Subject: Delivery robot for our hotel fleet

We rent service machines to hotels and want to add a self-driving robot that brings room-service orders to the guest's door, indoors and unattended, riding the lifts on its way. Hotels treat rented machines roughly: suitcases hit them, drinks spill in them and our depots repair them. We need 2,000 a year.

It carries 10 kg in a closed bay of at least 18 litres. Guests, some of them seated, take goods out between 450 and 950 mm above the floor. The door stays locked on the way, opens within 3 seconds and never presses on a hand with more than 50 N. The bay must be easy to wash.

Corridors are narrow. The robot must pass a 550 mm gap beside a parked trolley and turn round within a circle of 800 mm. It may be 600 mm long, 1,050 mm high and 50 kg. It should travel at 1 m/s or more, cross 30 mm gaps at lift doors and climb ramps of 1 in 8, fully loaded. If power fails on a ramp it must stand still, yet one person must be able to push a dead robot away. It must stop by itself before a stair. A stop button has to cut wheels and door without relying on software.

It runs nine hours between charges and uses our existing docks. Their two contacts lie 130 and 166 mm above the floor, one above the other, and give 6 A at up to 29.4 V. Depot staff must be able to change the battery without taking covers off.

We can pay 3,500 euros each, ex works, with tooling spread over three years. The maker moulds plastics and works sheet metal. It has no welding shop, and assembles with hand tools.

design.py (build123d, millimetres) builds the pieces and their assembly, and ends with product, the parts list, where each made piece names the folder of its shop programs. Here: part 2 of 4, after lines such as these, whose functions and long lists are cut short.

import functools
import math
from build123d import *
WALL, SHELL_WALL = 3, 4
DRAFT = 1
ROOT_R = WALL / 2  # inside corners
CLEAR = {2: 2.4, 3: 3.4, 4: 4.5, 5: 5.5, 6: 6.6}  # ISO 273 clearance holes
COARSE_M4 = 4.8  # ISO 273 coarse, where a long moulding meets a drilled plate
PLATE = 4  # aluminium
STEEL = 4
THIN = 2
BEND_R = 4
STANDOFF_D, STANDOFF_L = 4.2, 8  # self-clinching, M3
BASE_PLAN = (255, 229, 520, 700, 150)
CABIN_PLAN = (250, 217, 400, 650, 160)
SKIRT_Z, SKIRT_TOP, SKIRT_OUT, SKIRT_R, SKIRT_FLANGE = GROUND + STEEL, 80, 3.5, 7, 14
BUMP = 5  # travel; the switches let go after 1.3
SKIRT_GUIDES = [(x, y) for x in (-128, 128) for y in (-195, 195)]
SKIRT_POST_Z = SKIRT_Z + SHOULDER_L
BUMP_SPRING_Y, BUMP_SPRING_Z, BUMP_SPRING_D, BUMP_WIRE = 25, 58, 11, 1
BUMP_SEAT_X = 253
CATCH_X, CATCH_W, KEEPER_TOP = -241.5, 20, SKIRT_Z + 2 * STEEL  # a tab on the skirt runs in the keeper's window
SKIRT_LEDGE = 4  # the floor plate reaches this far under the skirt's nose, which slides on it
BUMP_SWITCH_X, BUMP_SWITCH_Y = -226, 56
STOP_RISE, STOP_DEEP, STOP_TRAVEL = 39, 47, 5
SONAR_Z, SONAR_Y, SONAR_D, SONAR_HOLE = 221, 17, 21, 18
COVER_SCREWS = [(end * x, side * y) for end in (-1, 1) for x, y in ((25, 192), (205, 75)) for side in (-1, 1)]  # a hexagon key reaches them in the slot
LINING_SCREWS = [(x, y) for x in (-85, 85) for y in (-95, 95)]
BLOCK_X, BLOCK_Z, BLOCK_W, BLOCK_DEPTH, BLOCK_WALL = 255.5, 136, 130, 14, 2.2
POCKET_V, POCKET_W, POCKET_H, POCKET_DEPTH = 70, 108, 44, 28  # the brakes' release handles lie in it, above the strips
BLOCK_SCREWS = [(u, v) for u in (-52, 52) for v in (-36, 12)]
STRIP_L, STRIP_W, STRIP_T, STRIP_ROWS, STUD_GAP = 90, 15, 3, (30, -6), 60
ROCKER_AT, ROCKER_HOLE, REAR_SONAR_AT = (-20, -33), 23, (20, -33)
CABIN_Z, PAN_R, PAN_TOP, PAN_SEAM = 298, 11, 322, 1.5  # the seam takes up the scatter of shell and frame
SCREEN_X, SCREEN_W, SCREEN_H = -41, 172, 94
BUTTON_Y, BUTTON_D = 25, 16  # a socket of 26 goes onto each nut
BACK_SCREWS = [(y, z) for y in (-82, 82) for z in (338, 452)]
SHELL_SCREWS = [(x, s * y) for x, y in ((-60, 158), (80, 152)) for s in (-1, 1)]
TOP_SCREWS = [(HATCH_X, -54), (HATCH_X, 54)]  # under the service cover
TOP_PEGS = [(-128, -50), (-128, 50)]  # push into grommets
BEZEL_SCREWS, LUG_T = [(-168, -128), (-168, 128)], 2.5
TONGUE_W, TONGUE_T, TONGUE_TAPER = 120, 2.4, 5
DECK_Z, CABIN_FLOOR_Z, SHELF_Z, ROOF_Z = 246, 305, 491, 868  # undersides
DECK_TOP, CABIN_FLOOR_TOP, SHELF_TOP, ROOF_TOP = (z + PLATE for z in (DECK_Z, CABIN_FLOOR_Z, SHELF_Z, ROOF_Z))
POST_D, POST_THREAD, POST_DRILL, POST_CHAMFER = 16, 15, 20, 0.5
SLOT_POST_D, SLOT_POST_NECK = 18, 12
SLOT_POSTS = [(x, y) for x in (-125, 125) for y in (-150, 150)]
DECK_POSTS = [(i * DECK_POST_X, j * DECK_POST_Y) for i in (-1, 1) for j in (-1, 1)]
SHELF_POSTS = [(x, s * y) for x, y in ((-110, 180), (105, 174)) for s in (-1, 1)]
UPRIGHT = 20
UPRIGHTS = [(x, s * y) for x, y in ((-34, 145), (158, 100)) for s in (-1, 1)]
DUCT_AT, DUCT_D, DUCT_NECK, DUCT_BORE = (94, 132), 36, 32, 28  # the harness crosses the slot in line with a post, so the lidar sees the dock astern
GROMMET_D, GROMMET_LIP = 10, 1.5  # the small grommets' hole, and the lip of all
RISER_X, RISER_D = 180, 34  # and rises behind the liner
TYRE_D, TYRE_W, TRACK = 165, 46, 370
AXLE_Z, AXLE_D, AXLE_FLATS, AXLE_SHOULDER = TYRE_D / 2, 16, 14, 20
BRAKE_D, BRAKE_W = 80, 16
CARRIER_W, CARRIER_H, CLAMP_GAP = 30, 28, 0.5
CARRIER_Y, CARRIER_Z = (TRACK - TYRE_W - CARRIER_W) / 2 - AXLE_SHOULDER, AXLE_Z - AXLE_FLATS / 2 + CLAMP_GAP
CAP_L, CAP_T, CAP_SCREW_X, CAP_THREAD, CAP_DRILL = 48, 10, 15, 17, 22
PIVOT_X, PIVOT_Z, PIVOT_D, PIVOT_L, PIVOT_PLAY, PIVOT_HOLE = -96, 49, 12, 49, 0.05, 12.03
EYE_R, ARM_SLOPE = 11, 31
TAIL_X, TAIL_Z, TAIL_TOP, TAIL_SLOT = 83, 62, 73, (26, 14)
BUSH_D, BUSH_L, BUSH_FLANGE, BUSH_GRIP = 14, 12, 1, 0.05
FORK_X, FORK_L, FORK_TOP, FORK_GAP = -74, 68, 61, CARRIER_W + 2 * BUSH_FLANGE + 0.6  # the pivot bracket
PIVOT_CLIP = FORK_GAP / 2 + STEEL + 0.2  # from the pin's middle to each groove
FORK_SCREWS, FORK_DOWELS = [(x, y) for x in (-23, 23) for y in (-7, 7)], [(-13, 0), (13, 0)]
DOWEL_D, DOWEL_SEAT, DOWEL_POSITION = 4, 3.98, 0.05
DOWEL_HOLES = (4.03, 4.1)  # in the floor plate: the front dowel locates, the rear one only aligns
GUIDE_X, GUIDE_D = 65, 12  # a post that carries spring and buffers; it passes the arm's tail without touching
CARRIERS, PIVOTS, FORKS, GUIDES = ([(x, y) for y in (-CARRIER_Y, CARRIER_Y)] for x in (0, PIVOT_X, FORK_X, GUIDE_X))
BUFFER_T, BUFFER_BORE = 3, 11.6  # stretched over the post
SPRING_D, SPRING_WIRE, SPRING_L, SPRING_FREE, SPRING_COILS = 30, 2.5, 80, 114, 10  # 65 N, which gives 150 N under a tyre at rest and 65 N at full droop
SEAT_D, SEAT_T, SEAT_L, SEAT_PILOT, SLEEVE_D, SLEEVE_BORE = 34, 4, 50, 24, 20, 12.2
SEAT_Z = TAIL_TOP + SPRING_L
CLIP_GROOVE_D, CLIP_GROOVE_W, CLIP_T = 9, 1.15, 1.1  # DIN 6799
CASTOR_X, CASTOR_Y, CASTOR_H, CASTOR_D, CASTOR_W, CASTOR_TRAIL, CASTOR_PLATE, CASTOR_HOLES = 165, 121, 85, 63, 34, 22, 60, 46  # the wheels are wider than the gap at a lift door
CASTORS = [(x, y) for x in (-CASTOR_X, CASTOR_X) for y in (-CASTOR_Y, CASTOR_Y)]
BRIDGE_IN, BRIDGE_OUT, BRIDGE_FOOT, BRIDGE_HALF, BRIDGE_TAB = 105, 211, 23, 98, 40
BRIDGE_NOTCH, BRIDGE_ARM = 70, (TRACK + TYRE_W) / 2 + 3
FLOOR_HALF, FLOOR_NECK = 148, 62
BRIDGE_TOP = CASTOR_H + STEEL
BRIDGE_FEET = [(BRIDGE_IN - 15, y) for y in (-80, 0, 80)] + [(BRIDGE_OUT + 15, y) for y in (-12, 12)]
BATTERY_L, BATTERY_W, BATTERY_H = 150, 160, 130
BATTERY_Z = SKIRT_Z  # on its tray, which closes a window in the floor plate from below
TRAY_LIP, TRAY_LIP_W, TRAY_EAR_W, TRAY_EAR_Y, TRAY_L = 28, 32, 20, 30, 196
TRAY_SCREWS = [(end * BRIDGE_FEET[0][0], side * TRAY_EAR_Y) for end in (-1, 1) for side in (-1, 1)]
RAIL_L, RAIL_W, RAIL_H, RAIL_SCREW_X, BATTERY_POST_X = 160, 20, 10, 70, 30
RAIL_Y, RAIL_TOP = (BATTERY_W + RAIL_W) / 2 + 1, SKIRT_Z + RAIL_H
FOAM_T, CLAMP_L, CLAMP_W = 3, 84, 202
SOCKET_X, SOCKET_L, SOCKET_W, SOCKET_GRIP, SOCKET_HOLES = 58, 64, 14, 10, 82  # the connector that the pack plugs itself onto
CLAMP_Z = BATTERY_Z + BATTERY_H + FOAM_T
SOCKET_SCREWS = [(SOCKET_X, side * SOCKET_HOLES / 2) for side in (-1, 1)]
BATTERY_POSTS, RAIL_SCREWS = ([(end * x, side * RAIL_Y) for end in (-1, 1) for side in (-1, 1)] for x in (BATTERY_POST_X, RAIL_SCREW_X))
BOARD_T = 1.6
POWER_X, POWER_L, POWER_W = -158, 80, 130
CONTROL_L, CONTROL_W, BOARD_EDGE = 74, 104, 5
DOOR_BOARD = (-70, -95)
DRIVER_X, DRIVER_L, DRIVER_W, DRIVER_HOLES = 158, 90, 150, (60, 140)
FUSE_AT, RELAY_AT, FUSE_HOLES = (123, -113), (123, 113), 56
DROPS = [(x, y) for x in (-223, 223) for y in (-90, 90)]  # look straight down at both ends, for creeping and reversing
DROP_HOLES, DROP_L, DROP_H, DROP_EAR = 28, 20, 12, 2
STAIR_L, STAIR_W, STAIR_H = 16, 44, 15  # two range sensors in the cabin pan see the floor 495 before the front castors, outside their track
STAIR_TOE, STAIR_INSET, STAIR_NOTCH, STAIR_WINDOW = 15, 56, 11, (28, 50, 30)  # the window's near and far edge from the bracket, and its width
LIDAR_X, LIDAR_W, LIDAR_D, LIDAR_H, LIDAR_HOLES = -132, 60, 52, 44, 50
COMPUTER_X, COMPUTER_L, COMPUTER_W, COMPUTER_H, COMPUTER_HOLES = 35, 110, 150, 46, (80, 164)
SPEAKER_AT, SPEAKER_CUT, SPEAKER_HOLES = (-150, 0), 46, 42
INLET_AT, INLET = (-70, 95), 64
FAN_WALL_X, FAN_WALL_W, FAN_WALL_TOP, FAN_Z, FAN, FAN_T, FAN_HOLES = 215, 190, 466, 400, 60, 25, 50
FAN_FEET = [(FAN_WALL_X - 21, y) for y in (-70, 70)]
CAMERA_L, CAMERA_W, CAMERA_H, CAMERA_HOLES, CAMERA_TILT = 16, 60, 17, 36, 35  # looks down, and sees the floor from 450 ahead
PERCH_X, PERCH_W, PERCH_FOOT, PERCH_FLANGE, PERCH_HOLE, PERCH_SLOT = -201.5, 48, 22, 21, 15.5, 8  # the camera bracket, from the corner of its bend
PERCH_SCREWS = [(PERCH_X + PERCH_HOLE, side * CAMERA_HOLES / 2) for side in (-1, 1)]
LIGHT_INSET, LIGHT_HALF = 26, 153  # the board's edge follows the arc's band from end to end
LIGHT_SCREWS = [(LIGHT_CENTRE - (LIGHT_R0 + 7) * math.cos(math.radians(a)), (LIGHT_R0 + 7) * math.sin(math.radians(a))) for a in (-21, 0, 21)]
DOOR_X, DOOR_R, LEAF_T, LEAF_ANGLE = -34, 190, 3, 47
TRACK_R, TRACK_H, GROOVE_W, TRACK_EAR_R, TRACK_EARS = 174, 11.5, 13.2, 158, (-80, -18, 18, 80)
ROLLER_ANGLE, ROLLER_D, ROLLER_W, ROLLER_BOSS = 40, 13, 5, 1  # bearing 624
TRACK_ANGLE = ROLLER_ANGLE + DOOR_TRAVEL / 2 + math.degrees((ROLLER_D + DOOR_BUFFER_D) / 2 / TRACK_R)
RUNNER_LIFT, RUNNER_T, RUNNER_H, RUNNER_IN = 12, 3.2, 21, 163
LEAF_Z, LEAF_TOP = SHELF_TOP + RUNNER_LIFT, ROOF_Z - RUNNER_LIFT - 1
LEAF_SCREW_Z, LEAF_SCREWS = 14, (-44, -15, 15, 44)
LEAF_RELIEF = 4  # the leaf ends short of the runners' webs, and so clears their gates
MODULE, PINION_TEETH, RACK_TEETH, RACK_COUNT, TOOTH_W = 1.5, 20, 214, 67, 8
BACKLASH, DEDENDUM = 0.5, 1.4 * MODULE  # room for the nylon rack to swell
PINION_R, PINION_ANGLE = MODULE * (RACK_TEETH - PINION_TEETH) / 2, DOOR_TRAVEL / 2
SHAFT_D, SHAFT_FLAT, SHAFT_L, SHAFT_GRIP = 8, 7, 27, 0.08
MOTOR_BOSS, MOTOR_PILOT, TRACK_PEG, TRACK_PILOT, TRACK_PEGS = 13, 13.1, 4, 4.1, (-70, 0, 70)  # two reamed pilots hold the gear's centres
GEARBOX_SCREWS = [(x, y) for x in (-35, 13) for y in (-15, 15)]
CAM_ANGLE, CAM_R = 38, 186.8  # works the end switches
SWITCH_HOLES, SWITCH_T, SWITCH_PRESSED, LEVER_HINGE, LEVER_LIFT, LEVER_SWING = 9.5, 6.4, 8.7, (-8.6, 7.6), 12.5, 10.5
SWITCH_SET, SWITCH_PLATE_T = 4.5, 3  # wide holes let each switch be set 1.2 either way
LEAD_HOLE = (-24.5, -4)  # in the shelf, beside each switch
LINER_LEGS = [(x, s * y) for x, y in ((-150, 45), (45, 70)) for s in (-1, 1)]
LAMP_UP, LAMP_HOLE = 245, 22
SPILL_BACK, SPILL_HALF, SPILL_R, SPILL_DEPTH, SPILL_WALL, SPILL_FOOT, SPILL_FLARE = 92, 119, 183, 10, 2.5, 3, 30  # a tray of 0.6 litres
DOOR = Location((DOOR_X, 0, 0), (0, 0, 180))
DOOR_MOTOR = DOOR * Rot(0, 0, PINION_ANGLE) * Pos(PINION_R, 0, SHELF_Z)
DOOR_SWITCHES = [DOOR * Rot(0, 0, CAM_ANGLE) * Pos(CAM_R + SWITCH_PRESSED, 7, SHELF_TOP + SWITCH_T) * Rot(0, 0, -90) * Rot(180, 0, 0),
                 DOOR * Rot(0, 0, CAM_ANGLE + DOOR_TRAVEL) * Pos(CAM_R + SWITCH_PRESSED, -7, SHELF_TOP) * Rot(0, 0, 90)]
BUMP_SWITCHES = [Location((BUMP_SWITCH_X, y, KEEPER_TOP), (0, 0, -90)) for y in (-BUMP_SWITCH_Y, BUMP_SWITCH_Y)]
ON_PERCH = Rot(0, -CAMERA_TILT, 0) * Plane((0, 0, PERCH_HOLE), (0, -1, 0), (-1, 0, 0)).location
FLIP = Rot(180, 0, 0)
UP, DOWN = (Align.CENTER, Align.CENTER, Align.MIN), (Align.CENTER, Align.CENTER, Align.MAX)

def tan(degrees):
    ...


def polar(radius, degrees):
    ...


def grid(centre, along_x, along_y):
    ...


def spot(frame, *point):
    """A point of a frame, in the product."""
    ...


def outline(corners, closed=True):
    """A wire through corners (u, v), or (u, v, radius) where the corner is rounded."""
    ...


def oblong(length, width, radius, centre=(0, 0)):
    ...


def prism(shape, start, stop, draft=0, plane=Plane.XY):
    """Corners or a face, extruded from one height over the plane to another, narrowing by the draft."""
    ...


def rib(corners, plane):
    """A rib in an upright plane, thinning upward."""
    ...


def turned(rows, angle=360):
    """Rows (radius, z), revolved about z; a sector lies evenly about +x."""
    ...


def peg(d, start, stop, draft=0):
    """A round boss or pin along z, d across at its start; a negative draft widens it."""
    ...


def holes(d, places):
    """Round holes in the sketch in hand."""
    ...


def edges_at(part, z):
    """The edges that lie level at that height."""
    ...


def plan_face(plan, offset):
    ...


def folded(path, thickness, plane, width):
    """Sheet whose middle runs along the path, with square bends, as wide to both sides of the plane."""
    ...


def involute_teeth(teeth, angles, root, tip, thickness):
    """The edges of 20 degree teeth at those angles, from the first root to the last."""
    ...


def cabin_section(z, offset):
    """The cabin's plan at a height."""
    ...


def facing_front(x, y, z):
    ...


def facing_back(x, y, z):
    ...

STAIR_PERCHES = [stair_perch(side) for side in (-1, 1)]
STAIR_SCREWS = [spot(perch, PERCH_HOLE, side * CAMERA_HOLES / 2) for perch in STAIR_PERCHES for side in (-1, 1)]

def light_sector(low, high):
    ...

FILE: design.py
def spill_skin(inset=0):
    top, front = SPILL_FOOT + SPILL_WALL + SPILL_DEPTH, DOOR_X - SPILL_R - 10
    rim = inset / math.cos(math.radians(SPILL_FLARE))
    with BuildPart() as skin:
        with BuildSketch(mode=Mode.PRIVATE) as plan:
            add(Face(outline([(front, rim - SPILL_HALF), (SPILL_BACK - rim, rim - SPILL_HALF), (SPILL_BACK - rim, SPILL_HALF - rim), (front, SPILL_HALF - rim)])))
            with Locations((DOOR_X, 0)):
                Circle(SPILL_R - rim, mode=Mode.INTERSECT)
            fillet(plan.vertices(), 30 - rim)
        add(prism(plan.face(), top, SPILL_FOOT + inset, SPILL_FLARE))
        fillet(skin.faces().sort_by(Axis.Z)[0].edges(), 6 - inset)
    return skin.part


def make_spill_tray():
    """Keeps a spill and a rolling can in the bay, and lifts out through the door for washing."""
    with BuildPart() as tray:
        add(spill_skin())
        add(spill_skin(SPILL_WALL), mode=Mode.SUBTRACT)
        with Locations((-50, 0)), GridLocations(28, 0, 9, 1):  # ribs that stand on the liner's floor
            add(prism(oblong(1.5, 200, 0), SPILL_FOOT, 0, DRAFT))
        with Locations(*LINER_LEGS):  # rings over the liner's screw heads keep it from sliding
            add(turned([(5.6, 0), (7, 0), (7.1, SPILL_FOOT), (5.5, SPILL_FOOT)]))
    return tray.part


# ---------------------------------------------------------------- plates and brackets

def switch_holes(switches):
    return [spot(place, x, 0, 0) for place in switches for x in (-SWITCH_HOLES / 2, SWITCH_HOLES / 2)]


def board_holes(centre, length, width):
    return grid(centre, length - 2 * BOARD_EDGE, width - 2 * BOARD_EDGE)


def track_pilots():
    """In the sketch in hand: a hole for the track's middle peg, and slots along the arc for the outer two."""
    for angle in TRACK_PEGS:
        with Locations(DOOR * Rot(0, 0, PINION_ANGLE + angle) * Pos(TRACK_R, 0)):
            if angle:
                SlotOverall(TRACK_PEG + 3, TRACK_PEG + 0.3, 90, mode=Mode.SUBTRACT)
            else:
                Circle(TRACK_PILOT / 2, mode=Mode.SUBTRACT)


BRIDGE_SCREWS = [(end * x, end * y) for end in (-1, 1) for x, y in BRIDGE_FEET]
KEEPER_SCREWS = [(x, y) for x, y in BRIDGE_SCREWS if x < -BRIDGE_OUT]
FOOT_SCREWS = [place for place in BRIDGE_SCREWS if place not in KEEPER_SCREWS]
TRACK_SCREWS = [spot(DOOR, *polar(TRACK_EAR_R, PINION_ANGLE + angle))[:2] for angle in TRACK_EARS]
DROP_SCREWS = [(x, y + side * DROP_HOLES / 2) for x, y in DROPS for side in (-1, 1)]
PIVOT_SCREWS, PIVOT_DOWELS = ([(x + u, y + v) for x, y in FORKS for u, v in places] for places in (FORK_SCREWS, FORK_DOWELS))
FUSE_SCREWS = [(x, y + side * FUSE_HOLES / 2) for x, y in (FUSE_AT, RELAY_AT) for side in (-1, 1)]

# The middle lines of the bent pieces
BRIDGE_PATH = [(x, z + STEEL / 2) for x, z in ((BRIDGE_IN - BRIDGE_FOOT, SKIRT_Z), (BRIDGE_IN + STEEL / 2, SKIRT_Z), (BRIDGE_IN + STEEL / 2, CASTOR_H),
                                               (BRIDGE_OUT - STEEL / 2, CASTOR_H), (BRIDGE_OUT - STEEL / 2, SKIRT_Z), (BRIDGE_OUT + BRIDGE_FOOT, SKIRT_Z))]
TRAY_HALF = (BATTERY_L + THIN) / 2 + 1
TRAY_PATH = [(-TRAY_HALF, BATTERY_Z + TRAY_LIP), (-TRAY_HALF, BATTERY_Z - THIN / 2), (TRAY_HALF, BATTERY_Z - THIN / 2), (TRAY_HALF, BATTERY_Z + TRAY_LIP)]
FORK_HALF = (FORK_GAP + STEEL) / 2
FORK_PATH = [(-FORK_HALF, FORK_TOP), (-FORK_HALF, SKIRT_Z + STEEL / 2), (FORK_HALF, SKIRT_Z + STEEL / 2), (FORK_HALF, FORK_TOP)]
FAN_WALL_PATH = [(FAN_WALL_X - 30, CABIN_FLOOR_TOP + PLATE / 2), (FAN_WALL_X - PLATE / 2, CABIN_FLOOR_TOP + PLATE / 2), (FAN_WALL_X - PLATE / 2, FAN_WALL_TOP)]


def make_floor_plate():
    ledge = BUMP + SKIRT_LEDGE  # past the front bridge's foot
    with BuildPart() as plate:
        with BuildSketch():
            RectangleRounded(2 * BRIDGE_IN, 2 * FLOOR_HALF, 6)
            RectangleRounded(2 * BRIDGE_OUT - 12, 2 * FLOOR_NECK, 4)
            with Locations((-ledge / 2, 0)):
                RectangleRounded(2 * (BRIDGE_OUT + BRIDGE_FOOT) + ledge, 2 * BRIDGE_TAB - 6, 2)
            with GridLocations(0, 2 * FLOOR_HALF, 1, 2):  # axle cap and hub motor come out downward
                RectangleRounded(CAP_L + 10, 2 * (FLOOR_HALF - CARRIER_Y) + CARRIER_W + 10, 4, mode=Mode.SUBTRACT)
            RectangleRounded(2 * (TRAY_HALF + THIN), 2 * RAIL_Y - RAIL_W, 4, mode=Mode.SUBTRACT)  # and so does the battery, on its tray
            with GridLocations(0, 2 * TRAY_EAR_Y, 1, 2):
                RectangleRounded(TRAY_L + 2, TRAY_EAR_W + 2, 4, mode=Mode.SUBTRACT)
            holes(CLEAR[6], GUIDES + BATTERY_POSTS + RAIL_SCREWS)
            holes(CLEAR[5], BRIDGE_SCREWS)
            holes(CLEAR[4], PIVOT_SCREWS)
            for k, d in enumerate(DOWEL_HOLES):
                holes(d, PIVOT_DOWELS[k::2])
        extrude(amount=STEEL)  # its edges are broken on the mill
    return plate.part


def make_floor_rail():
    """Stiffens the floor plate beside the battery's window, and guides the pack in."""
    with BuildPart() as rail:
        with BuildSketch():
            Rectangle(RAIL_L, RAIL_W)
            holes(CLEAR[6], [(-BATTERY_POST_X, 0), (BATTERY_POST_X, 0)])
            holes(6, [(-RAIL_SCREW_X, 0), (RAIL_SCREW_X, 0)])
        extrude(amount=RAIL_H)
    return rail.part


def make_switch_plate():
    with BuildPart() as plate:
        with BuildSketch():
            RectangleRounded(20, 10, 2)
            holes(2, [(-SWITCH_HOLES / 2, 0), (SWITCH_HOLES / 2, 0)])
        extrude(amount=SWITCH_PLATE_T)
    return plate.part


def make_skirt_keeper():
    """Holds the skirt against its springs by the tab, which the floor plate's ledge keeps in the window, and carries the two switches."""
    foot, nose, window = KEEPER_SCREWS[0][0], CATCH_X - WALL / 2 - STEEL, BUMP + 1
    with BuildPart() as keeper:
        with BuildSketch():
            with Locations((foot, 0)):
                RectangleRounded(18, 42, 3)
            with Locations((BUMP_SWITCH_X, 0)):
                RectangleRounded(12, 2 * BUMP_SWITCH_Y + 22, 3)
            with Locations(((foot + nose) / 2, 0)):
                RectangleRounded(foot - nose, CATCH_W + 12, 2)
            with Locations((CATCH_X + window / 2, 0)):
                RectangleRounded(WALL + window, CATCH_W + 3, 1, mode=Mode.SUBTRACT)
            holes(CLEAR[5], KEEPER_SCREWS)
            holes(2, switch_holes(BUMP_SWITCHES))
        extrude(amount=STEEL)
    return keeper.part


def make_pivot_bracket():
    with BuildPart() as bracket:
        add(folded(FORK_PATH, STEEL, Plane.YZ, FORK_L))
        fillet(bracket.edges().filter_by(Axis.Y).group_by(Axis.Z)[-1], 8)
        with Locations(Pos(PIVOT_X - FORK_X, 0, PIVOT_Z) * Rot(90, 0, 0)):
            Hole(PIVOT_HOLE / 2)
        for d, places in ((4, FORK_SCREWS), (DOWEL_SEAT, FORK_DOWELS)):
            with Locations(*[(x, y, SKIRT_Z + STEEL) for x, y in places]):
                Hole(d / 2, STEEL)
    return bracket.part


def make_camera_bracket():
    """Its flange leans out over the roof's edge, and the camera hangs under it."""
    tip, across = Vector(*polar(PERCH_FLANGE, 90 + CAMERA_TILT)), Vector(*polar(THIN, CAMERA_TILT))
    side = [(PERCH_FOOT, 0), (PERCH_FOOT, THIN), (THIN * tan(45 - CAMERA_TILT / 2), THIN, THIN), tuple(tip + across)[:2], tuple(tip)[:2], (0, 0, 2 * THIN)]
    with BuildPart() as bracket:
        add(prism(side, -PERCH_W / 2, PERCH_W / 2, plane=Plane.XZ))
        with Locations(Pos(PERCH_HOLE, 0) * Rot(0, 0, 90), ON_PERCH), GridLocations(CAMERA_HOLES, 0, 2, 1):
            Cylinder(CLEAR[3] / 2, 3 * THIN, mode=Mode.SUBTRACT)
        with Locations(Rot(0, -CAMERA_TILT, 0) * Pos(0, 0, PERCH_SLOT)):  # a slot through foot and bend clears the light board's standoff
            Box(3 * PERCH_FOOT, PERCH_SLOT, 2 * PERCH_FOOT, align=DOWN, mode=Mode.SUBTRACT)
    return bracket.part


def make_castor_bridge():
    """One piece for both ends: each carries two drop sensors, the front one the power board, the rear one driver, fuse and relay."""
    start, inner, outer, end = BRIDGE_IN - BRIDGE_FOOT, BRIDGE_IN + 2 * STEEL + BEND_R, BRIDGE_OUT - 2 * STEEL - BEND_R, BRIDGE_OUT + BRIDGE_FOOT
    half = [(start, BRIDGE_HALF, 4), (CASTOR_X, BRIDGE_HALF), (CASTOR_X, BRIDGE_TAB), (end, BRIDGE_TAB, 4)]
    with BuildPart() as bridge:
        add(folded(BRIDGE_PATH, STEEL, Plane.XZ, 2 * BRIDGE_HALF + 2))
        add(prism(half + [(x, -y, *r) for x, y, *r in half[::-1]], 0, BRIDGE_TOP + 1), mode=Mode.INTERSECT)
        with BuildSketch(Plane.XY.offset(CASTOR_H)):  # its wings and arms back the lower rim of the base cover
            add(plan_face(BASE_PLAN, -WALL - 1.2))
            RectangleRounded(2 * inner, 2 * BRIDGE_ARM, 30, mode=Mode.SUBTRACT)
            with Locations((outer + 40, 0)):
                RectangleRounded(80, 2 * BRIDGE_NOTCH, 6, mode=Mode.SUBTRACT)
            split(bisect_by=Plane.YZ.offset(3))
        extrude(amount=STEEL)
        with BuildSketch(Plane.XY.offset(SKIRT_Z)):
            for d, places in ((CLEAR[5], BRIDGE_FEET + [p for c in CASTORS[2:] for p in grid(c, CASTOR_HOLES, CASTOR_HOLES)]), (CLEAR[6], DECK_POSTS[2:] + SKIRT_GUIDES[2:]),
                              (STANDOFF_D, board_holes((-POWER_X, 0), POWER_L, POWER_W)), (4, grid((DRIVER_X, 0), *DRIVER_HOLES) + FUSE_SCREWS), (3, DROP_SCREWS[4:]), (5, TRAY_SCREWS[2:])):
                with Locations(*places):
                    Circle(d / 2)
        extrude(amount=CASTOR_H, mode=Mode.SUBTRACT)
        with Locations(*[facing_back(BRIDGE_OUT, y, BUMP_SPRING_Z) for y in (-BUMP_SPRING_Y, BUMP_SPRING_Y)]):
            Hole(4 / 2, STEEL)
    return bridge.part


def make_battery_tray():
    """With its four screws undone from below, the pack draws straight out; covers, boards and leads stay in place."""
    with BuildPart() as tray:
        with BuildSketch(Plane.XY.offset(BATTERY_Z - THIN)):
            RectangleRounded(2 * TRAY_HALF + THIN, BATTERY_W, 4)
            with GridLocations(0, 2 * TRAY_EAR_Y, 1, 2):
                RectangleRounded(TRAY_L, TRAY_EAR_W, 4)
            with GridLocations(2 * TRAY_HALF, 0, 2, 1):  # reliefs beside the lips
                RectangleRounded(2 * (BEND_R + 2 * THIN), 2 * TRAY_EAR_Y - TRAY_EAR_W, 1.5, mode=Mode.SUBTRACT)
            holes(CLEAR[5], TRAY_SCREWS)
        extrude(amount=THIN)
        add(folded(TRAY_PATH, THIN, Plane.XZ, TRAY_LIP_W))
    return tray.part


def make_battery_clamp():
    """The tray presses the pack up against this plate, which carries the pack's connector and the base's control board."""
    with BuildPart() as clamp:
        with BuildSketch():
            RectangleRounded(CLAMP_L, CLAMP_W, 8)
            RectangleRounded(SOCKET_X + SOCKET_W + 2, SOCKET_HOLES + 22, 8, align=(Align.MIN, Align.CENTER))
            with Locations((SOCKET_X, 0)):
                RectangleRounded(SOCKET_W + 0.6, SOCKET_L + 0.6, 2, mode=Mode.SUBTRACT)
            holes(4, SOCKET_SCREWS)
            holes(CLEAR[6], BATTERY_POSTS)
            holes(STANDOFF_D, board_holes((0, 0), CONTROL_L, CONTROL_W))
        extrude(amount=PLATE)
    return clamp.part


def make_charging_bracket():
    """In the frame of the charging block."""
    foot = BUMP_SPRING_Z - BLOCK_Z
    half = [(36, foot - 10, 4), (36, -52, 4), (62, -46, 4), (62, 22, 6)]
    with BuildPart() as bracket:
        with BuildSketch():
            add(Face(outline(half + [(-u, v, r) for u, v, r in half[::-1]])))
            with Locations((0, -17)):
                RectangleRounded(76, 48, 12, mode=Mode.SUBTRACT)
            holes(CLEAR[4], [(-BUMP_SPRING_Y, foot), (BUMP_SPRING_Y, foot)])
            holes(4, BLOCK_SCREWS)
        extrude(amount=STEEL)
    return bracket.part


def make_charging_strip():
    with BuildPart() as strip:
        with BuildSketch():
            SlotOverall(STRIP_L, STRIP_W)
            holes(4, [(-STUD_GAP / 2, 0), (STUD_GAP / 2, 0)])
        extrude(amount=STRIP_T)
    return strip.part


def make_deck():
    with BuildPart() as deck:
        with BuildSketch():
            add(plan_face(BASE_PLAN, -12))
            holes(CLEAR[6], DECK_POSTS + GUIDES + SLOT_POSTS)
            holes(4, COVER_SCREWS + LINING_SCREWS)
            holes(CLEAR[3], grid((LIDAR_X, 0), LIDAR_HOLES, LIDAR_HOLES))
            holes(DUCT_NECK + 0.6, [DUCT_AT])
            with Locations((-20, 0)):  # hand hole over the control board; the lidar's lead passes too
                RectangleRounded(130, 100, 20, mode=Mode.SUBTRACT)
        extrude(amount=PLATE)
    return deck.part


def make_cabin_floor():
    with BuildPart() as floor:
        with BuildSketch():
            add(plan_face(CABIN_PLAN, -15))
            holes(CLEAR[6], SLOT_POSTS + SHELF_POSTS)
            holes(DUCT_NECK + 0.6, [DUCT_AT])
            holes(4, grid((COMPUTER_X, 0), *COMPUTER_HOLES) + FAN_FEET)
            holes(STANDOFF_D, board_holes(DOOR_BOARD, CONTROL_L, CONTROL_W))
            holes(SPEAKER_CUT, [SPEAKER_AT])
            holes(3, grid(SPEAKER_AT, SPEAKER_HOLES, SPEAKER_HOLES) + STAIR_SCREWS)
            with Locations(*STAIR_PERCHES), Locations((-STAIR_NOTCH, 0)):  # the stair sensors look down through these notches
                RectangleRounded(STAIR_INSET, STAIR_W + 4, 2, align=(Align.MAX, Align.CENTER), mode=Mode.SUBTRACT)
            holes(INLET, [INLET_AT])
        extrude(amount=PLATE)
    return floor.part


def make_shelf():
    with BuildPart() as shelf:
        with BuildSketch():
            add(Face(cabin_section(SHELF_TOP, -SHELL_WALL - TONGUE_T - 0.6)))
            holes(CLEAR[6], SHELF_POSTS + UPRIGHTS)
            holes(CLEAR[5], LINER_LEGS)
            holes(CLEAR[4], [spot(DOOR_MOTOR, *p) for p in GEARBOX_SCREWS])
            holes(MOTOR_PILOT, [spot(DOOR_MOTOR, 0, 0)])
            track_pilots()
            holes(4, TRACK_SCREWS)
            holes(SWITCH_SET, switch_holes(DOOR_SWITCHES))
            holes(GROMMET_D, [spot(place, *LEAD_HOLE) for place in DOOR_SWITCHES])
            holes(RISER_D, [(RISER_X, 0)])
        extrude(amount=PLATE)
    return shelf.part


def make_roof_plate():
    with BuildPart() as roof:
        with BuildSketch():
            add(Face(outline([(DOOR_X - DOOR_R, -DOOR_R, DOOR_R), (210, -DOOR_R, DOOR_R), (210, DOOR_R, DOOR_R), (DOOR_X - DOOR_R, DOOR_R, DOOR_R)])))
            holes(CLEAR[6], UPRIGHTS)
            holes(4, TRACK_SCREWS + SHELL_SCREWS + TOP_SCREWS)
            holes(GROMMET_D, TOP_PEGS)
            holes(3, BEZEL_SCREWS + PERCH_SCREWS)
            track_pilots()
            with Locations((DOOR_X - DOOR_R, 0)):  # the camera looks down through this notch
                RectangleRounded(30, CAMERA_W + 6, 3, mode=Mode.SUBTRACT)
            holes(STANDOFF_D, LIGHT_SCREWS)
            holes(RISER_D, [(RISER_X, 0)])
        extrude(amount=PLATE)
    return roof.part


def make_fan_bracket():
    with BuildPart() as bracket:
        add(folded(FAN_WALL_PATH, PLATE, Plane.XZ, FAN_WALL_W))
        with Locations(*[(x, y, CABIN_FLOOR_TOP + PLATE) for x, y in FAN_FEET]):
            Hole(CLEAR[4] / 2, PLATE)
        with BuildSketch(Plane.YZ.offset(FAN_WALL_X)):
            with Locations((0, FAN_Z)):
                Circle(FAN / 2 - 1.5)
            with Locations(*BACK_SCREWS, *grid((0, FAN_Z), FAN_HOLES, FAN_HOLES)):
                Circle(4 / 2)
            with Locations((0, FAN_Z - 5)), GridLocations(FAN_WALL_W, 0, 2, 1):  # a hand reaches the foot's screws here, and the bracket comes out
                RectangleRounded(114, 90, 15)
        extrude(amount=-PLATE, mode=Mode.SUBTRACT)
    return bracket.part


def make_battery_pad():
    with BuildPart() as pad:
        with BuildSketch():
            RectangleRounded(CLAMP_L - 4, BATTERY_W - 20, 5)
        extrude(amount=FOAM_T + 1)  # squeezed by a quarter
    return pad.part


# ---------------------------------------------------------------- posts and suspension

def tapped_hole(thread=POST_THREAD, drilled=POST_DRILL):
    """A blind M6 hole down from z = 0."""
    return turned([(0, 0), (3, 0), (3, -thread), (2.5, -thread), (2.5, -drilled), (0, -drilled - 1.5)])


def post(rows):
    """A round post of rows (radius, z) with chamfered ends, tapped M6 in both."""
    (foot, _), (head, length), c = rows[0], rows[-1], POST_CHAMFER
    with BuildPart() as part:
        add(turned([(0, 0), (foot - c, 0), (foot, c), *rows[1:-1], (head, length - c), (head - c, length), (0, length)]))
        with Locations(FLIP, Pos(0, 0, length)):
            add(tapped_hole(), mode=Mode.SUBTRACT)
    return part.part


def make_deck_post():
    return post([(POST_D / 2, 0), (POST_D / 2, DECK_Z - BRIDGE_TOP)])


def make_shelf_post():
    return post([(POST_D / 2, 0), (POST_D / 2, SHELF_Z - CABIN_FLOOR_TOP)])


def make_skirt_post():
    return post([(POST_D / 2, 0), (POST_D / 2, CASTOR_H - SKIRT_POST_Z)])


def make_battery_post():
    return post([(POST_D / 2, 0), (POST_D / 2, CLAMP_Z - RAIL_TOP)])


def make_slot_post():
    shoulder = CABIN_Z - DECK_TOP
    return post([(SLOT_POST_D / 2, 0), (SLOT_POST_D / 2, shoulder), (SLOT_POST_NECK / 2, shoulder), (SLOT_POST_NECK / 2, CABIN_FLOOR_Z - DECK_TOP)])


def make_guide_post():
    r, top = GUIDE_D / 2, SEAT_Z + SEAT_T + CLIP_T - SKIRT_Z
    return post([(r, 0), (r, top - CLIP_GROOVE_W), (CLIP_GROOVE_D / 2, top - CLIP_GROOVE_W), (CLIP_GROOVE_D / 2, top), (r, top), (r, DECK_Z - SKIRT_Z)])


def upright_section():
    """20 x 20 profile with a slot of 6 in each side."""
    h = UPRIGHT / 2
    side = [(h, -h + 1), (h, -3), (h - 1.8, -3), (h - 1.8, -5), (h - 3, -5), (h - 5, -3), (h - 5, 3), (h - 3, 5), (h - 1.8, 5), (h - 1.8, 3), (h, 3), (h, h - 1)]
    return [(u * c - v * s, u * s + v * c) for c, s in ((1, 0), (0, 1), (-1, 0), (0, -1)) for u, v in side]

def make_upright():
    length = ROOF_Z - SHELF_TOP
    with BuildPart() as upright:
        add(prism(upright_section(), 0, length))
        Hole(5 / 2)
        with Locations(FLIP, Pos(0, 0, length)):
            Hole(6 / 2, POST_THREAD)
    return upright.part


def make_harness_duct():
    bore, neck, r, length = DUCT_BORE / 2, DUCT_NECK / 2, DUCT_D / 2, CABIN_FLOOR_Z - DECK_TOP - 0.3
    with BuildPart() as duct:
        add(turned([(bore, -6), (neck - 0.5, -6), (neck, -5.5), (neck, 0), (r, 0), (r, length), (neck, length), (neck, length + 5.5), (neck - 0.5, length + 6), (bore, length + 6)]))
    return duct.part


def carrier_corners():
    """The arm's corners (x, z, radius): from the eye over the axle, out along the tail and back underneath."""
    low, high = (Vector(PIVOT_X, PIVOT_Z) + Vector(*polar(EYE_R, ARM_SLOPE + angle)) for angle in (-90, 90))
    top, knee = CARRIER_Z + CARRIER_H, CAP_L / 2 + 9
    return [(low.X, low.Y), (high.X, high.Y), (high.X + (top - high.Y) / tan(ARM_SLOPE), top, 20), (knee - 1, top, 10), (knee + 11, TAIL_TOP, 8),
            (TAIL_X, TAIL_TOP, 3), (TAIL_X, TAIL_Z, 3), (knee + 5, TAIL_Z, 5), (knee, CARRIER_Z, 8), (low.X + (CARRIER_Z - low.Y) / tan(ARM_SLOPE), CARRIER_Z, 8)]


def carrier_face():
    with BuildSketch(mode=Mode.PRIVATE) as side:
        add(Face(outline(carrier_corners())))
        with Locations((PIVOT_X, PIVOT_Z)):
            Circle(EYE_R)
    return side.face()


def make_wheel_carrier():
    with BuildPart() as carrier:
        with BuildSketch(Plane.XZ.offset(-CARRIER_W / 2)):
            add(carrier_face())
            holes(BUSH_D, [(PIVOT_X, PIVOT_Z)])  # H7
        extrude(amount=CARRIER_W)
        chamfer(carrier.edges().filter_by(GeomType.CIRCLE).filter_by(lambda edge: edge.is_closed), 0.5)
        with Locations((0, 0, CARRIER_Z)):  # the axle's flat bears on the floor of this slot
            Box(AXLE_D + 0.1, CARRIER_W, AXLE_FLATS - CLAMP_GAP, align=UP, mode=Mode.SUBTRACT)
        with BuildSketch(Plane.XY.offset(TAIL_Z)), Locations((GUIDE_X, 0)):
            SlotOverall(*TAIL_SLOT)
        extrude(amount=TAIL_TOP - TAIL_Z, mode=Mode.SUBTRACT)
        with Locations(*[Pos(x, 0, CARRIER_Z) * FLIP for x in (-CAP_SCREW_X, CAP_SCREW_X)]):
            add(tapped_hole(CAP_THREAD, CAP_DRILL), mode=Mode.SUBTRACT)
    return carrier.part


def make_pivot_pin():
    r, root, end, c = PIVOT_D / 2, CLIP_GROOVE_D / 2, PIVOT_L / 2, POST_CHAMFER
    half = [(r, PIVOT_CLIP), (root, PIVOT_CLIP), (root, PIVOT_CLIP + CLIP_GROOVE_W), (r, PIVOT_CLIP + CLIP_GROOVE_W), (r, end - c), (r - c, end), (0, end)]
    with BuildPart() as pin:
        add(turned([(u, -v) for u, v in half[::-1]] + half))
    return pin.part


def make_axle_cap():
    with BuildPart() as cap:
        with BuildSketch():
            Rectangle(CAP_L, CARRIER_W)
            holes(CLEAR[6], [(-CAP_SCREW_X, 0), (CAP_SCREW_X, 0)])
        extrude(amount=CAP_T)
    return cap.part


def make_spring_seat():
    bore, r = SLEEVE_BORE / 2, SLEEVE_D / 2
    with BuildPart() as seat:  # its sleeve guides the spring and ends the upward travel
        add(turned([(bore, -SEAT_L), (r - 1, -SEAT_L), (r, 1 - SEAT_L), (r, -SEAT_T), (SEAT_PILOT / 2, -SEAT_T), (SEAT_PILOT / 2, 0), (SEAT_D / 2, 0), (SEAT_D / 2, SEAT_T), (bore, SEAT_T)]))
    return seat.part


def tube(outside, bore, length):
    with BuildPart() as part:
        Cylinder(outside / 2, length, align=UP)
        Hole(bore / 2)
    return part.part


def make_buffer_washer():
    return tube(SLEEVE_D, BUFFER_BORE, BUFFER_T)


def make_wheel_spring():
    return tube(SPRING_D, SPRING_D - 2 * SPRING_WIRE, SPRING_L)


def make_bumper_spring():
    return tube(BUMP_SPRING_D, BUMP_SPRING_D - 2 * BUMP_WIRE, BUMP_SEAT_X - BRIDGE_OUT)


# ---------------------------------------------------------------- the door, about its own axis, its middle on +x

def radial(angle, radius, z):
    return Rot(0, 0, angle) * facing_back(radius, 0, z)


def leaf_wall():
    low, high, draft = LEAF_RELIEF, LEAF_TOP - LEAF_Z - LEAF_RELIEF, LEAF_T * tan(DRAFT)
    return turned([(DOOR_R - LEAF_T, low + draft), (DOOR_R, low), (DOOR_R, high), (DOOR_R - LEAF_T, high - draft)], 2 * LEAF_ANGLE)


def make_door_leaf():
    height = LEAF_TOP - LEAF_Z
    with BuildPart() as leaf:
        add(leaf_wall())
        with Locations(*[radial(angle, DOOR_R, z) for angle in LEAF_SCREWS for z in (LEAF_SCREW_Z, height - LEAF_SCREW_Z)]):
            Hole(CLEAR[3] / 2, LEAF_T + 1)
    return leaf.part


def track_outline(width):
    with BuildSketch(mode=Mode.PRIVATE) as slot:
        SlotArc(Edge.make_circle(TRACK_R, Plane.XY, -TRACK_ANGLE, TRACK_ANGLE), width)
    return slot.face()


def make_door_track():
    with BuildPart() as track:
        add(prism(track_outline(GROOVE_W + 2 * WALL), 0, TRACK_H, DRAFT))
        add(prism(track_outline(GROOVE_W + 0.15), TRACK_H, WALL, 0.5), mode=Mode.SUBTRACT)
        fillet(edges_at(track, WALL), ROOT_R)
        for angle in TRACK_EARS:
            with Locations(Rot(0, 0, angle) * Pos(TRACK_EAR_R, 0)):
                add(prism([(-6, -6, 5), (8, -8), (8, 8), (-6, 6, 5)], 0, WALL))
                Hole(COARSE_M4 / 2)
        with Locations(*[polar(TRACK_R, angle) for angle in TRACK_PEGS]):
            add(turned([(0, 0), (TRACK_PEG / 2, 0), (TRACK_PEG / 2, -2), (TRACK_PEG / 2 - 0.5, -2.5), (0, -2.5)]))
    return track.part


def runner_wall():
    out = DOOR_R - LEAF_T
    return turned([(out - RUNNER_T, 0), (out, 0), (out - 0.2, RUNNER_H), (out - RUNNER_T + 0.2, RUNNER_H)], 2 * LEAF_ANGLE)


def make_upper_runner():
    """An angle that is screwed to the leaf and carries two rollers."""
    out = DOOR_R - LEAF_T
    with BuildPart() as runner:
        add([runner_wall(), turned([(RUNNER_IN, 0), (out - 1, 0), (out - 1, RUNNER_T), (RUNNER_IN, RUNNER_T)], 2 * LEAF_ANGLE)])
        for angle in (-30, 0, 30):  # gussets
            add(Rot(0, 0, angle) * rib([(RUNNER_IN + 4, 1), (out - 1, 1), (out - 1, RUNNER_H - 2)], Plane.XZ))
        with Locations(*[radial(angle, out, LEAF_SCREW_Z) for angle in LEAF_SCREWS]):
            Hole(CLEAR[3] / 2, RUNNER_T + 1)
        with Locations(polar(TRACK_R, -ROLLER_ANGLE), polar(TRACK_R, ROLLER_ANGLE)):
            add(peg(6.8, 0, -ROLLER_BOSS))
            Hole(4.1 / 2)
    return runner.part


def make_rack_runner():
    """The lower runner: the same angle with the curved rack, glide pads and the cam for the end switches."""
    pitch, step = MODULE * RACK_TEETH / 2, 360 / RACK_TEETH
    gaps = involute_teeth(RACK_TEETH, [(k - RACK_COUNT // 2) * step for k in range(RACK_COUNT)], pitch - MODULE, pitch + DEDENDUM, math.pi * MODULE / 2 + BACKLASH / 2)
    end, back = (RACK_COUNT / 2 + 0.5) * step, pitch + 4.5
    with BuildPart() as runner:
        add(make_upper_runner())
        with BuildSketch():
            with BuildLine():
                add(gaps)
                Polyline(gaps[-1] @ 1, polar(pitch - MODULE, end), polar(back, end))
                ThreePointArc(polar(back, end), (back, 0), polar(back, -end))
                Polyline(polar(back, -end), polar(pitch - MODULE, -end), gaps[0] @ 0)
            make_face()
        extrude(amount=TOOTH_W)
        add(turned([(RUNNER_IN, 0), (TRACK_R - 4, 0), (TRACK_R - 4, RUNNER_T), (RUNNER_IN, RUNNER_T)], 2 * end))
        for angle in (-ROLLER_ANGLE - 4, 0, ROLLER_ANGLE + 4):
            add(Rot(0, 0, angle) * prism(oblong(20, 8, 2, (TRACK_R, 0)), 0, TRACK_H - RUNNER_LIFT))
        add(Rot(0, 0, CAM_ANGLE) * prism([(CAM_R - 2.8, -7), (CAM_R - 1.6, -7), (CAM_R + 0.07, -2.5), (CAM_R + 0.07, 2.5), (CAM_R - 1.6, 7), (CAM_R - 2.8, 7)], 0, 1 - RUNNER_LIFT, 0.55))
    return runner.part


def shaft_section(less=0):
    return (Face(Wire.make_circle((SHAFT_D - less) / 2)) & Face(outline(oblong(SHAFT_D - less, 2 * SHAFT_D, 0, (SHAFT_FLAT - SHAFT_D, 0))))).face()


def make_door_pinion():
    pitch = MODULE * PINION_TEETH / 2
    teeth = involute_teeth(PINION_TEETH, [k * 360 / PINION_TEETH for k in range(PINION_TEETH)], pitch - DEDENDUM, pitch + MODULE, math.pi * MODULE / 2 - BACKLASH / 2)
    with BuildPart() as pinion:
        add(prism(Face(Wire([*teeth, Edge.make_line(teeth[-1] @ 1, teeth[0] @ 0)])), 0, TOOTH_W))
        add(turned([(6.7, 3), (10, 3), (10.2, TOOTH_W), (6.5, TOOTH_W)]), mode=Mode.SUBTRACT)
        add(prism(shaft_section(SHAFT_GRIP), 0, TOOTH_W), mode=Mode.SUBTRACT)  # pressed onto the shaft's flat
    return pinion.part


# ---------------------------------------------------------------- circuit boards

def board(length, width):
    with BuildPart() as part:
        with BuildSketch():
            RectangleRounded(length, width, 3)
            holes(3.2, board_holes((0, 0), length, width))
        extrude(amount=BOARD_T)
    return part.part


def make_power_board():
    return board(POWER_L, POWER_W)


def make_control_board():
    return board(CONTROL_L, CONTROL_W)


def make_light_board():
    with BuildPart() as part:
        with BuildSketch():
            add(plan_face(CABIN_PLAN, -LIGHT_INSET))
            Rectangle(2 * CABIN_PLAN[0], 2 * LIGHT_HALF, mode=Mode.INTERSECT)
        extrude(amount=BOARD_T)
        add(light_sector(0, BOARD_T), mode=Mode.INTERSECT)
        with Locations(*LIGHT_SCREWS):
            Hole(3.2 / 2)
    return part.part


# ---------------------------------------------------------------- bought units, drawn by their outsides

HUB_MIDDLE, JOURNAL_D = AXLE_SHOULDER + TYRE_W / 2, 20  # along the axle, from the carrier's face
RIM_D, BRAKE_OUT = 140, AXLE_SHOULDER - 1
LUG_L, LUG_RISE = 18.3, 2  # a ring terminal, from its stud to its wire
BRUSH_ANGLE, BRUSH_Z, BRUSH_L, BRUSH_W = 44, 555, 260, 4.8
PINION_TOP = PLATE + RUNNER_LIFT + TOOTH_W
BRAKE_MIDDLE, RELEASE_R, RELEASE_SWING, RELEASE_ANCHOR = BRAKE_OUT - BRAKE_W / 2, 58, 20, 36  # the brake's release lever, and the stop for its cable's sheath
RAMP_RING_D, RAMP_RING_BORE, RAMP_RING_T = 44, 30, 3
PULL_TRAVEL, PULL_THREAD, PULL_L, PULL_ROD, SHEATH_D, WIRE_D = 20, 10, 36, 6, 5, 1.6


def make_hub_stator():
    r, near, far = JOURNAL_D / 2, HUB_MIDDLE - 15.9, HUB_MIDDLE + 15.9
    with BuildPart() as stator:  # hollow axle, bearing shoulders and the wound stack
        add(turned([(4, -CARRIER_W - 1), (AXLE_D / 2, -CARRIER_W - 1), (AXLE_D / 2, 0), (r, 0), (r, near), (r + 3, near), (r + 3, HUB_MIDDLE - 3), (38, HUB_MIDDLE - 3), (38, near + 2, 3), (60, near + 2, 3),
                    (60, far - 2, 3), (38, far - 2, 3), (38, HUB_MIDDLE + 3), (r + 3, HUB_MIDDLE + 3), (r + 3, far), (r, far), (r, far + 5), (4, far + 5)]))
        add(turned([(r, BRAKE_OUT - BRAKE_W), (BRAKE_D / 2, BRAKE_OUT - BRAKE_W, 2), (BRAKE_D / 2, BRAKE_OUT), (r, BRAKE_OUT)]))  # the brake: its springs close it when its coil is dead
        with Locations((0, 0, BRAKE_MIDDLE)):  # the stop for the release cable's sheath, and the room of the release lever
            add(prism([(20, -RELEASE_ANCHOR + 12), (RELEASE_R + 5, -RELEASE_ANCHOR + 8), (RELEASE_R + 5, -RELEASE_ANCHOR), (14, -RELEASE_ANCHOR)], -5, 5))
            with Locations(Pos(RELEASE_R, -RELEASE_ANCHOR) * Rot(90, 0, 0)):
                CounterBoreHole(WIRE_D / 2 + 0.4, SHEATH_D / 2 + 0.1, 4, 10)
            room = RAMP_RING_T / 2 + 0.05
            for outside, angle in ((RAMP_RING_D / 2 + 0.2, 360), (BRAKE_D / 2 + 1, RELEASE_SWING + 28)):
                add(turned([(RAMP_RING_BORE / 2, -room), (outside, -room), (outside, room), (RAMP_RING_BORE / 2, room)], angle), mode=Mode.SUBTRACT)
        with GridLocations(0, AXLE_FLATS + 4, 1, 2):
            Box(AXLE_D, 4, CARRIER_W + 1, align=DOWN, mode=Mode.SUBTRACT)
    return stator.part


def make_brake_lever():
    with BuildPart() as lever:  # turning its ring wedges the brake open against the springs
        with BuildSketch():
            Circle(RAMP_RING_D / 2)
            SlotCenterPoint((RELEASE_R / 2, 0), (RELEASE_R, 0), 10)
            holes(RAMP_RING_BORE + 0.08, [(0, 0)])
        extrude(amount=RAMP_RING_T / 2, both=True)
    return lever.part


def make_release_sleeve():
    with BuildPart() as sleeve:  # the panel's face is z = 0
        add([prism(hexagon(14), 0, 3), peg(PULL_THREAD, 0, -PULL_L)])
        with Locations((0, 0, 3)):
            CounterBoreHole(WIRE_D / 2 + 0.4, PULL_ROD / 2 + 0.04, PULL_L - 3)
    return sleeve.part


def make_release_handle():
    with BuildPart() as handle:
        add(peg(PULL_ROD, 6 - PULL_L, POCKET_DEPTH - 6))
        with Locations((0, 0, POCKET_DEPTH - 1)):
            Box(36, 9, 8, align=DOWN)
        fillet(handle.edges().filter_by(Axis.X), 3)
    return handle.part


def make_hub_rotor():
    bore, rim = JOURNAL_D / 2 + 0.03, RIM_D / 2
    with BuildPart() as rotor:  # rim with its magnets, between two bearing covers
        with Locations((0, 0, HUB_MIDDLE)):
            add(turned([(bore, -23), (22, -23), (28, -20), (rim, -20), (rim, 20), (28, 20), (22, 23), (0, 23), (0, 21.5), (bore, 21.5), (bore, 16), (60.6, 16), (60.6, -16), (bore, -16)]))
            with PolarLocations(rim - 5, 6):
                Cylinder(3, 43)
    return rotor.part


def make_hub_tyre():
    r, half = TYRE_D / 2, TYRE_W / 2
    with BuildPart() as tyre:
        with Locations((0, 0, HUB_MIDDLE)):
            add(turned([(RIM_D / 2, -half), (r, -half, 8), (r, half, 8), (RIM_D / 2, half)]))
            with Locations((0, 0, -8), (0, 0, 8)):
                Torus(r, 1.5, mode=Mode.SUBTRACT)
    return tyre.part


def make_castor_plate():
    with BuildPart() as plate:
        with BuildSketch():
            RectangleRounded(CASTOR_PLATE, CASTOR_PLATE, 6)
            holes(CLEAR[5], grid((0, 0), CASTOR_HOLES, CASTOR_HOLES))
        extrude(amount=-2.5)
        add(turned([(0, -2.5), (16, -2.5), (19, -6.5), (4, -6.5), (4, -13.1), (7, -13.1), (5, -15), (0, -15)]))  # upper race and king pin
    return plate.part


def make_castor_fork():
    axle = CASTOR_D / 2 - CASTOR_H
    with BuildPart() as fork:
        add(prism([(-20, -11), (-20, -17), (CASTOR_TRAIL - 6, axle - 8, 6), (CASTOR_TRAIL + 8, axle - 8, 6), (20, -11)], -CASTOR_W / 2 - 4, CASTOR_W / 2 + 4, plane=Plane.XZ))
        with Locations((0, 0, -13)):
            Box(80, CASTOR_W + 4, CASTOR_H, align=DOWN, mode=Mode.SUBTRACT)
        add(peg(38, -6.52, -11, -12))  # lower race
        Hole(4.05)
        with Locations(Location((CASTOR_TRAIL, 0, axle), (90, 0, 0))):  # riveted axle
            Cylinder(3, CASTOR_W + 11)
    return fork.part


def make_castor_wheel():
    r, half = CASTOR_D / 2, CASTOR_W / 2
    side = [(3.04, half + 1.8), (8, half + 1.8), (8, 5), (r - 11, 5), (r - 9, half), (r, half, 4)]
    with BuildPart() as wheel:
        add(Location((CASTOR_TRAIL, 0, r - CASTOR_H), (90, 0, 0)) * turned(side + [(u, -v, *e) for u, v, *e in side[::-1]]))
    return wheel.part


def socket(width, depth, height):
    """A keyed socket that stands on z = 0, with its plug's room."""
    return prism(oblong(width, depth, 1), 0, height) - prism([(-width / 2 + 1, -depth / 2 + 1), (width / 2 - 1, -depth / 2 + 1), (width / 2 - 1, depth / 2 - 2.5), (width / 2 - 2.5, depth / 2 - 1), (-width / 2 + 1, depth / 2 - 1)], height - 2, height)


BATTERY_PLUGS = [(SOCKET_X, y) for y in (-27, -9, 9, 27)]  # plus, gauge, minus, charge
DRIVER_PLUGS = [(-32, y) for y in (-48, -24, 0, 24, 48)] + [(32, 48)]  # left motor, CAN, minus, plus, right motor, ground
FUSE_PLUGS, RELAY_PLUGS = (-16, 0, 16), (-15, 0, 15)
MOTOR_LEAD_D, CLIP_REACH, CLIP_LOOP_R = 7, 19, 4.5
COMPUTER_PLUG_X, COMPUTER_PLUGS = 42, {"can": -60, "camera": -36, "lidar": -12, "screen": 12, "supply": 36, "speaker": 60}
DISPLAY_PLUG_X, DISPLAY_PLUGS = SCREEN_X + 30, {"left antenna": -65, "port": -13, "computer": 13, "button": 39, "right antenna": 65}


def make_battery():
    with BuildPart() as battery:
        Box(BATTERY_L, BATTERY_W, BATTERY_H, align=UP)
        fillet(battery.edges(), 5)
        add(prism(oblong(SOCKET_W + 0.6, SOCKET_L + 0.6, 2, (SOCKET_X, 0)), BATTERY_H, BATTERY_H - SOCKET_GRIP - 1), mode=Mode.SUBTRACT)  # its sunk contacts
        Box(56, 90, 24, align=UP, mode=Mode.SUBTRACT)  # a sunk handle in its underside
        Box(12, 90, 6, align=UP)
    return battery.part


def make_battery_connector():
    with BuildPart() as connector:  # its flange stands on z = 0; the nose floats, and finds the pack
        add(prism(oblong(SOCKET_W, SOCKET_L, 3, (SOCKET_X, 0)), 0, -PLATE - FOAM_T - SOCKET_GRIP))
        chamfer(connector.faces().sort_by(Axis.Z)[0].edges(), 2.5)
        with BuildSketch():
            with Locations((SOCKET_X, 0)):
                RectangleRounded(SOCKET_W + 6, SOCKET_HOLES + 12, 3)
            holes(CLEAR[4], SOCKET_SCREWS)
        extrude(amount=3)
        with Locations(*BATTERY_PLUGS):
            add(socket(12, 16, 8))
    return connector.part


def make_wheel_driver():
    with BuildPart() as driver:
        with BuildSketch():
            RectangleRounded(DRIVER_L, DRIVER_W, 3)
            holes(CLEAR[4], grid((0, 0), *DRIVER_HOLES))
        extrude(amount=3)
        add(prism(oblong(DRIVER_L, DRIVER_W - 24, 3), 3, 31))
        with Locations(*[(x, y, 31) for x, y in DRIVER_PLUGS]):
            add(socket(12, 20, 6))
    return driver.part


def eared_base():
    with BuildPart() as base:
        with BuildSketch():
            RectangleRounded(22, FUSE_HOLES + 10, 4)
            holes(CLEAR[4], [(0, -FUSE_HOLES / 2), (0, FUSE_HOLES / 2)])
        extrude(amount=3)
    return base.part


def make_fuse_holder():
    with BuildPart() as holder:
        add(eared_base())
        add(prism(oblong(28, 44, 3), 3, 16))
        with GridLocations(20, 0, 2, 1):  # blade fuses
            add(prism(oblong(5.2, 19, 1), 16, 28))
        with Locations(*[(0, y) for y in FUSE_PLUGS]):
            add(socket(12, 10, 22))
    return holder.part


def make_drive_relay():
    with BuildPart() as relay:
        add(eared_base())
        add(prism(oblong(26, 44, 2), 3, 30))
        with Locations(*[(0, y) for y in RELAY_PLUGS]):
            add(socket(12, 10, 36))
    return relay.part


def make_lidar():
    with BuildPart() as lidar:
        with BuildSketch():
            RectangleRounded(LIDAR_W, LIDAR_W, 5)
            holes(3, grid((0, 0), LIDAR_HOLES, LIDAR_HOLES))
        extrude(amount=4)
        add(turned([(0, 4), (LIDAR_D / 2, 4), (LIDAR_D / 2, 20), (LIDAR_D / 2 - 1, 20), (LIDAR_D / 2 - 3, LIDAR_H, 3), (0, LIDAR_H)]))
        add(facing_back(LIDAR_D / 2 - 3, 0, 6) * socket(14, 9, 12))
    return lidar.part


def make_computer():
    with BuildPart() as computer:
        with BuildSketch():
            RectangleRounded(COMPUTER_L, COMPUTER_W + 28, 3)
            holes(CLEAR[4], grid((0, 0), *COMPUTER_HOLES))
        extrude(amount=2)
        add(prism(oblong(COMPUTER_L, COMPUTER_W, 3), 2, COMPUTER_H))
        with Locations((-15, 0, COMPUTER_H)), GridLocations(0, 12, 1, 12):  # fins
            Box(80, 7, 16, mode=Mode.SUBTRACT)
        with Locations(*[(COMPUTER_PLUG_X, y, COMPUTER_H) for y in COMPUTER_PLUGS.values()]):
            add(socket(14, 10, 4))
    return computer.part


def make_speaker():
    with BuildPart() as speaker:  # faces down
        with BuildSketch():
            RectangleRounded(52, 52, 5)
            holes(CLEAR[3], grid((0, 0), SPEAKER_HOLES, SPEAKER_HOLES))
        extrude(amount=2)
        add(turned([(0, 2), (23, 2), (20, 18), (20, 32), (0, 32)]))
        add(turned([(0, 0), (21, 0), (8, 13), (0, 10)]), mode=Mode.SUBTRACT)
    return speaker.part


def make_fan_frame():
    with BuildPart() as frame:
        with BuildSketch():
            RectangleRounded(FAN, FAN, 4)
            holes(4.3, grid((0, 0), FAN_HOLES, FAN_HOLES))
            holes(FAN - 3, [(0, 0)])
        extrude(amount=FAN_T)
        with PolarLocations(0, 2, 45, 180):  # struts
            Box(FAN, 3, 3, align=UP)
        add(turned([(0, 0), (15, 0), (15, 3), (4, 3), (4, 8), (11, 8), (11, 18), (0, 18)]))
    return frame.part


def make_fan_rotor():
    with BuildPart() as rotor:
        add(turned([(4.05, 4), (15.5, 4), (15.5, FAN_T - 1), (0, FAN_T - 1), (0, 18.1), (11.3, 18.1), (11.3, 7.9), (4.05, 7.9)]))
        with PolarLocations(20.5, 7), Locations((0, 0, 14)):
            Box(13, 1, 18, rotation=(40, 0, 0))
    return rotor.part


def make_gearmotor():
    with BuildPart() as motor:  # the mounting face is z = 0
        add(prism(oblong(58, 40, 3, (-11, 0)), -33, 0))
        add(peg(MOTOR_BOSS, 0, 1))
        add(facing_front(-40, 0, -16.5) * turned([(0, 0), (15.75, 0), (15.75, 52), (14, 52), (14, 64, 2), (0, 64)]))  # motor and encoder
        add(turned([(0, -24), (SHAFT_D / 2 + 0.04, -24), (SHAFT_D / 2 + 0.04, -20.1), (14.5, -20.1), (14.5, -11.9), (SHAFT_D / 2 + 0.04, -11.9), (SHAFT_D / 2 + 0.04, 1), (0, 1)]), mode=Mode.SUBTRACT)
        with Locations(*GEARBOX_SCREWS):
            Hole(4 / 2, 7)
    return motor.part


def make_gearmotor_shaft():
    with BuildPart() as shaft:
        add(peg(SHAFT_D, -23, PLATE + RUNNER_LIFT))
        add(peg(28, -20, -12))  # worm wheel
        add(prism(shaft_section(), 0, SHAFT_L))
        add(turned([(2.5, PINION_TOP), (SHAFT_D, PINION_TOP), (SHAFT_D, PINION_TOP + 0.8), (2.5, PINION_TOP + 0.8)]), mode=Mode.SUBTRACT)  # DIN 6799
    return shaft.part


def make_switch_case():
    with BuildPart() as case:
        with BuildSketch():
            with Locations((0, 2.2)):
                Rectangle(19.8, 10.2)
            holes(2.35, [(-SWITCH_HOLES / 2, 0), (SWITCH_HOLES / 2, 0)])
        extrude(amount=SWITCH_T)
        with Locations((*LEVER_HINGE, SWITCH_T / 2)):
            Cylinder(0.65, 3.8, mode=Mode.SUBTRACT)
        with Locations(*[(x, -6, SWITCH_T / 2) for x in (-8, 0.8, 8)]):
            Box(0.5, 6.4, 3.2)
    return case.part


def make_switch_lever():
    with BuildPart() as lever:  # about its hinge
        Cylinder(0.6, 3.6)
        with Locations((8, 0, 0)):
            Box(16, 0.3, 3.6)
    return lever.part


def make_stop_body():
    with BuildPart() as part:
        add(turned([(0, -13), (11, -13), (11, 0), (14.75, 0), (14.75, 11, 1.2), (9.15, 11), (9.15, 10.2 - STOP_TRAVEL), (0, 10.2 - STOP_TRAVEL)]))
    return part.part


def make_stop_head():
    with BuildPart() as head:
        add(turned([(0, 10.2), (9, 10.2), (9, STOP_RISE - 19), (20, STOP_RISE - 19, 1.5), (20, STOP_RISE, 6), (0, STOP_RISE)]))
    return head.part


def make_stop_contacts():
    with BuildPart() as contacts:
        add(prism(oblong(29.5, 29.5, 2), -13, -19))
        with Locations((0, 0, -19)), GridLocations(10, 0, 2, 1):
            Box(9.7, 38, STOP_DEEP - 19, align=DOWN)
    return contacts.part


def make_sonar():
    r = SONAR_HOLE / 2 - 0.05
    with BuildPart() as sonar:
        add(turned([(0, -22), (r - 1, -22), (r, -20), (r, -8), (r + 0.5, -2.3), (r, -2.3), (r, 0), (SONAR_D / 2, 0), (SONAR_D / 2, 1.5, 1), (8, 1.5), (7.5, 0.8), (0, 0.8)]))
    return sonar.part


def make_main_switch():
    r = ROCKER_HOLE / 2 - 0.1
    with BuildPart() as switch:
        add(turned([(0, -17), (r, -17), (r, -8), (r + 0.6, -BLOCK_WALL - 0.05), (r, -BLOCK_WALL - 0.05), (r, 0), (13, 0), (13, 2.2, 1), (0, 2.2)]))
        Sphere(9.8, mode=Mode.SUBTRACT)
        with Locations((0, 0, -17)), GridLocations(0, 7, 1, 2):
            Box(6.3, 0.8, 8, align=DOWN)
    return switch.part


def make_main_rocker():
    with BuildPart() as rocker:
        Sphere(9.7)
        add(prism([(-10, -4), (10, -4), (10, 2.8), (0, 1), (-10, 1)], -10, 10, plane=Plane.YZ), mode=Mode.INTERSECT)
    return rocker.part


def barrel():
    return turned([(0, -26), (6.5, -26), (6.5, -15), (BUTTON_D / 2, -15), (BUTTON_D / 2, 0), (9, 0), (9, 2, 1), (0, 2)])


def make_service_button():
    with BuildPart() as button:
        add([barrel(), peg(12, 2, 2.5)])
    return button.part


def make_service_port():
    with BuildPart() as port:
        add(barrel())
        add(prism(oblong(3.2, 9, 1.5), -5, 2), mode=Mode.SUBTRACT)  # USB-C
    return port.part


def make_bay_lamp():
    r = LAMP_HOLE / 2 - 0.1
    with BuildPart() as lamp:
        add(turned([(0, -12), (r, -12), (r, -8), (r + 0.6, -WALL - 0.05), (r, -WALL - 0.05), (r, 0), (18, 0), (18, 4, 3), (0, 4)]))
    return lamp.part
